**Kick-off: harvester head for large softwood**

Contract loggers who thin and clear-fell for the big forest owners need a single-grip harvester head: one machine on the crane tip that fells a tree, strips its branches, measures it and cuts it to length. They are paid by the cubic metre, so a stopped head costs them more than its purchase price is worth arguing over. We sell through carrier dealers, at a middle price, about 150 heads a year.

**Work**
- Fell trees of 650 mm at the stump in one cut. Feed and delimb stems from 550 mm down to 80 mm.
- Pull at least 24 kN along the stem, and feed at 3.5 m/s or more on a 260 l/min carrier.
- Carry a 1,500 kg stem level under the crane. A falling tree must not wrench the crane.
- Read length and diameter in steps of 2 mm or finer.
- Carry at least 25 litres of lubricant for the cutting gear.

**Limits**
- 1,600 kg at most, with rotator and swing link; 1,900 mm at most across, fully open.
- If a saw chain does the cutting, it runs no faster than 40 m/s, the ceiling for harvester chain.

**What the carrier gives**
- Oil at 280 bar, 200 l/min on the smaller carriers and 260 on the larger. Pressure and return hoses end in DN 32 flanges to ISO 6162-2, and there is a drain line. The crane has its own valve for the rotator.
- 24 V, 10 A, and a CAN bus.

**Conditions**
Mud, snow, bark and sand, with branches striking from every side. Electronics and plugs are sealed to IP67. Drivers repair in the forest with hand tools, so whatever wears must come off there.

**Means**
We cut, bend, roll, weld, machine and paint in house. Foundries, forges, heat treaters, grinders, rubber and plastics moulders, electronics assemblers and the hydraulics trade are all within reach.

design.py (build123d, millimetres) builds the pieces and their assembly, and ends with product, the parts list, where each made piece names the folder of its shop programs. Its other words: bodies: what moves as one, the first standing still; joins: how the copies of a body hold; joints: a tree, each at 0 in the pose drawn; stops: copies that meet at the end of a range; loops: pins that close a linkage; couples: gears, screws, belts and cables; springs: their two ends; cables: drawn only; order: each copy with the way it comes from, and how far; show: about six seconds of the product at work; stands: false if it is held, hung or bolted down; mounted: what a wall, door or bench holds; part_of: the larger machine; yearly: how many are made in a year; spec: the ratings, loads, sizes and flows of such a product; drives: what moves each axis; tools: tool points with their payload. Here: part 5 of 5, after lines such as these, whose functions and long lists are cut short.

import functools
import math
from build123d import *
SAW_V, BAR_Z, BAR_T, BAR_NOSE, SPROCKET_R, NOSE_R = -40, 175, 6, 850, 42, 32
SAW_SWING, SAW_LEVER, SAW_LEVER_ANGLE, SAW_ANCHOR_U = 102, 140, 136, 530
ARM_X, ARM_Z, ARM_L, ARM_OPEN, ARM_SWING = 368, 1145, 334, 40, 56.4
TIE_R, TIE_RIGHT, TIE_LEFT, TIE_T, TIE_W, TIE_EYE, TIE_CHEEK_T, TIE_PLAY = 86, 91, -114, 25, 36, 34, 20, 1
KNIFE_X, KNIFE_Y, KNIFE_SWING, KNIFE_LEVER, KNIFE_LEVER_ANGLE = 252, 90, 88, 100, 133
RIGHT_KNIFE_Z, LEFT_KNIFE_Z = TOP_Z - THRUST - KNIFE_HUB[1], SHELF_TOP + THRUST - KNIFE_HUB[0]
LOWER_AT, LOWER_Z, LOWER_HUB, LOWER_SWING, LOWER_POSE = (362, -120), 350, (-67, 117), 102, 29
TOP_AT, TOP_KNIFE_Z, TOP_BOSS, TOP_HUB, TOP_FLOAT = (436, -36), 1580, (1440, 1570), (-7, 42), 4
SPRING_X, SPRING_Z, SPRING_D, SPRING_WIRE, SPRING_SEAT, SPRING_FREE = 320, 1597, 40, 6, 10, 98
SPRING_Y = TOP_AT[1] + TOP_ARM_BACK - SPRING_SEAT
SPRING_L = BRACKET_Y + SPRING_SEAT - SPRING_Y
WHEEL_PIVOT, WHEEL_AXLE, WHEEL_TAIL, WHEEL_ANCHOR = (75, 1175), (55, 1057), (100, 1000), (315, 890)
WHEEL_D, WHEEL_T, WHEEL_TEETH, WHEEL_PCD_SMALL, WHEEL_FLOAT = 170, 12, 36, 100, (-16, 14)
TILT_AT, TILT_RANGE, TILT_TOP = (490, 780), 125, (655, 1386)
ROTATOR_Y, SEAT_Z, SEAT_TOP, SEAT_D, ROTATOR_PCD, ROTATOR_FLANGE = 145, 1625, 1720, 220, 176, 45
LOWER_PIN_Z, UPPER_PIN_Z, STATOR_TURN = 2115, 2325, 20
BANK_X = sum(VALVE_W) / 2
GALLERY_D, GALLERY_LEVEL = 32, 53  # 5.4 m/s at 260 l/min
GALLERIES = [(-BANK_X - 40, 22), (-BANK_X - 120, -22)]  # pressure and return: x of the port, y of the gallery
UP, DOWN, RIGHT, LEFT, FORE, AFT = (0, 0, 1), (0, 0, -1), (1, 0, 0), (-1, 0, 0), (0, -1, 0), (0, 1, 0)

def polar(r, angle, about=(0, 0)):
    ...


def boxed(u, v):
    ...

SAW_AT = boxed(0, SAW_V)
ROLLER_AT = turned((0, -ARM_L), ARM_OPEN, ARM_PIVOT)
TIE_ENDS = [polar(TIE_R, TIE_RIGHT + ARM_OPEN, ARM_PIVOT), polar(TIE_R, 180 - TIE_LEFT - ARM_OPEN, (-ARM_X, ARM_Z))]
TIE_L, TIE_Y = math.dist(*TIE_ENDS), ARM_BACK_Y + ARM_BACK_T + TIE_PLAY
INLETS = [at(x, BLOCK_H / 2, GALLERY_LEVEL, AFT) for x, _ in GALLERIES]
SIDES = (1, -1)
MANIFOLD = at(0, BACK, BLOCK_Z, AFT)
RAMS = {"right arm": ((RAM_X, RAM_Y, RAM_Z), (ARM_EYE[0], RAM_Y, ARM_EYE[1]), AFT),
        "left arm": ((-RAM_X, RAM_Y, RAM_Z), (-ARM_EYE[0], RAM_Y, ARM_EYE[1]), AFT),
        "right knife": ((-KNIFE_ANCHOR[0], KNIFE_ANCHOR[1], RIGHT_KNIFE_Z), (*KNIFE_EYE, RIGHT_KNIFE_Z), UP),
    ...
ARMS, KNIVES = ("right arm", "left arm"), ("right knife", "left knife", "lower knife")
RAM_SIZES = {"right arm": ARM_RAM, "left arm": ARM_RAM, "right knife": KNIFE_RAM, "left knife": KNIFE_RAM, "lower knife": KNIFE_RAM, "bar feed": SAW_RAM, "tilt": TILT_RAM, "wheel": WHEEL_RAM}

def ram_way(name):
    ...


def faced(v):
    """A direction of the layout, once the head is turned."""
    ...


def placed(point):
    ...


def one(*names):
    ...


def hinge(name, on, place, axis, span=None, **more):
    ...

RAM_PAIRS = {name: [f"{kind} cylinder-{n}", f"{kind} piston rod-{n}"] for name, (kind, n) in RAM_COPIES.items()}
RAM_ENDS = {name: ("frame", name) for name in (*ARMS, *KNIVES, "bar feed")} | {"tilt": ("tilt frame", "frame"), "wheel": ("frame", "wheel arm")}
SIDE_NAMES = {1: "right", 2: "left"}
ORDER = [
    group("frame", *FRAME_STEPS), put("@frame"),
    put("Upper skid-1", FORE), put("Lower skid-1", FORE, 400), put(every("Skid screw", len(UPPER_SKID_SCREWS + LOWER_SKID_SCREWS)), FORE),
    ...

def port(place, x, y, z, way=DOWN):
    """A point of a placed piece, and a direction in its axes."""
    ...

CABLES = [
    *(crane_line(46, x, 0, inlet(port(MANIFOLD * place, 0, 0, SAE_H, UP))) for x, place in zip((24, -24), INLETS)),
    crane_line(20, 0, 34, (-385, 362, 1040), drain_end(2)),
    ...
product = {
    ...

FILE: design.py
    "joints": [
        hinge("swing", "crane", (0, ROTATOR_Y, UPPER_PIN_Z), (*polar(1, STATOR_TURN), 0), slack=True),
        hinge("sway", "swing", (0, ROTATOR_Y, LOWER_PIN_Z), (*polar(1, STATOR_TURN + 90), 0), slack=True),
        hinge("rotator", "sway", (0, ROTATOR_Y, 1900), UP, [-180, 180], moves="tilt frame"),
        hinge("tilt", "tilt frame", (0, *TILT_AT), RIGHT, [0, TILT_RANGE], moves="frame"),
        *(joint for s, side in zip(SIDES, ("right", "left")) for joint in (
            hinge(f"{side} arm", "frame", (s * ARM_X, 120, ARM_Z), (0, s, 0), [0, ARM_SWING]),
            hinge(f"{side} roller", f"{side} arm", (s * ROLLER_AT[0], -100, ROLLER_AT[1]), (0, s, 0)))),
        hinge("tie rod", "right arm", (TIE_ENDS[0][0], TIE_Y + TIE_T / 2, TIE_ENDS[0][1]), AFT),
        hinge("right knife", "frame", (KNIFE_X, KNIFE_Y, RIGHT_KNIFE_Z), DOWN, [0, KNIFE_SWING]),
        hinge("left knife", "frame", (-KNIFE_X, KNIFE_Y, LEFT_KNIFE_Z), UP, [0, KNIFE_SWING]),
        hinge("lower knife", "frame", (*LOWER_AT, LOWER_Z), DOWN, [-LOWER_POSE, LOWER_SWING - LOWER_POSE]),
        hinge("top knife", "frame", (*TOP_AT, 1500), DOWN, [0, TOP_FLOAT], holds_by="load"),  # the stem pushes it back against its spring
        hinge("wheel arm", "frame", (0, *WHEEL_PIVOT), RIGHT, list(WHEEL_FLOAT)),
        hinge("measuring wheel", "wheel arm", (-30, *WHEEL_AXLE), RIGHT),
        hinge("bar feed", "frame", (*SAW_AT, 220), DOWN, [0, SAW_SWING]),
        hinge("saw", "frame", (*SAW_AT, 230), DOWN),
        hinge("bar nose", "bar feed", (*boxed(BAR_NOSE, SAW_V), BAR_Z + BAR_T / 2), DOWN),
        *(joint for name, (base, tip, axis) in RAMS.items() for joint in (
            hinge(f"{name} barrel", RAM_ENDS[name][0], base, axis),
            {"name": f"{name} stroke", "type": "slide", "on": f"{name} barrel", "moves": f"{name} stroke", "at": placed(Vector(base) / 2 + Vector(tip) / 2), "axis": faced(ram_way(name)),
             "range": [RAM_SIZES[name][4] - math.dist(base, tip), RAM_SIZES[name][4] + RAM_SIZES[name][5] - math.dist(base, tip)]})),
    ],
    "loops": [{"between": [f"{name} stroke", RAM_ENDS[name][1]], "at": placed(tip), "axis": faced(axis)} for name, (_, tip, axis) in RAMS.items()]
    + [{"between": ["tie rod", "left arm"], "at": placed((TIE_ENDS[1][0], TIE_Y + TIE_T / 2, TIE_ENDS[1][1])), "axis": faced(AFT)}],
    "couples": [{"follows": "bar nose", "drive": "saw", "between": one("Nose sprocket", "Drive sprocket"), "belt": "Saw chain-1"}],
    "stops": [{"joint": "top knife", "at": 0, "between": one("Spring bolt", "Spring bracket")}, {"joint": "top knife", "at": TOP_FLOAT, "between": one("Top knife", "Knife stop")}],
    "springs": [{"copy": "Knife spring-1", "from": ["top knife", placed((SPRING_X, SPRING_Y, SPRING_Z))], "to": ["frame", placed((SPRING_X, SPRING_Y + SPRING_L, SPRING_Z))]}],
    # A cylinder's torque is rated at its shortest lever and peaks at its longest, at 280 bar unless its valve holds it lower
    "drives": [
        {"joint": "rotator", "by": one("Rotator housing", "Rotator shaft"), "rated": 2900, "peak": 2900, "speed": 150},
        # The tilt has its shortest levers at the ends: it lifts the empty head (4900 N m), floats as the tree falls, and holds the payload from 30 to 120 degrees; one load for all angles
        {"joint": "tilt", "by": RAM_PAIRS["tilt"], "rated": 7650, "peak": 18200, "speed": 80},
        # The left arm has its own cylinder of this size, and the tie rod makes one axis of both; the valves hold the clamp to 30 kN. One drive is listed
        {"joint": "right arm", "by": RAM_PAIRS["right arm"], "rated": 5600, "peak": 9600, "speed": 80},
        *({"joint": f"{side} roller", "by": [f"Feed motor-{n}", f"Feed motor hub-{n}"], "rated": 3560, "peak": 3810, "speed": 910} for n, side in SIDE_NAMES.items()),
        *({"joint": name, "by": RAM_PAIRS[name], "rated": 3900, "peak": 5400, "speed": 120} for name in KNIVES[:2]),
        {"joint": "lower knife", "by": RAM_PAIRS["lower knife"], "rated": 2250, "peak": 4900, "speed": 120},  # its lever is shortest when it is wide open
        {"joint": "wheel arm", "by": RAM_PAIRS["wheel"], "rated": 235, "peak": 420, "speed": 60},  # at 50 bar
        {"joint": "bar feed", "by": RAM_PAIRS["bar feed"], "rated": 620, "peak": 1450, "speed": 100},  # pulling, at 120 bar
        {"joint": "saw", "by": one("Saw motor", "Saw motor shaft"), "rated": 76, "peak": 85, "speed": 50500}],
    "tools": [{"on": "Front plate-1", "at": placed((0, -200, 850)), "payload_kg": 1500}],
    "cables": CABLES,
    "order": ORDER,
    "show": [{"move": {"rotator": -30}, "seconds": 0.7},
             {"move": {"right knife": 48, "left knife": 48, "lower knife": 24, "right arm": 26, "top knife": 3, "wheel arm": 10}, "seconds": 0.9},
             {"move": {"bar feed": 100, "saw": 2160}, "seconds": 1}, {"move": {"bar feed": 0, "saw": 3240}, "seconds": 0.5},
             {"move": {"tilt": 90}, "seconds": 1.2},
             {"move": {"right roller": 720, "left roller": 720, "measuring wheel": 2160, "right arm": 50, "right knife": 72, "left knife": 72, "lower knife": 44}, "seconds": 1.3, "steady": True},
             {"move": {"bar feed": 100, "saw": 5400}, "seconds": 0.8},
             {"move": {"bar feed": 0, "tilt": 0, "rotator": 0, "right knife": 0, "left knife": 0, "lower knife": 0, "right arm": 0, "top knife": 0, "wheel arm": 0}, "seconds": 1.2}],
    "stands": False,
    "mounted": ["Link hanger-1"],
    "part_of": "forest harvester",
    "spec": {"grams": 1342000 + 108000,
             "size": [None, 1690, None], "volts": 24, "ip": 67,  # IP67 holds for the module, plugs and sensors
             "flows": [{"of": "hydraulic oil", "bar": bar, "bore": GALLERY_D - 2, "in": placed(port(MANIFOLD * place, 0, 0, -3)[0]), "out": placed(port(MANIFOLD, -BANK_X - 3, y, GALLERY_LEVEL)[0])}
                       for bar, place, (_, y) in zip((280, 20), INLETS, GALLERIES)]},
}
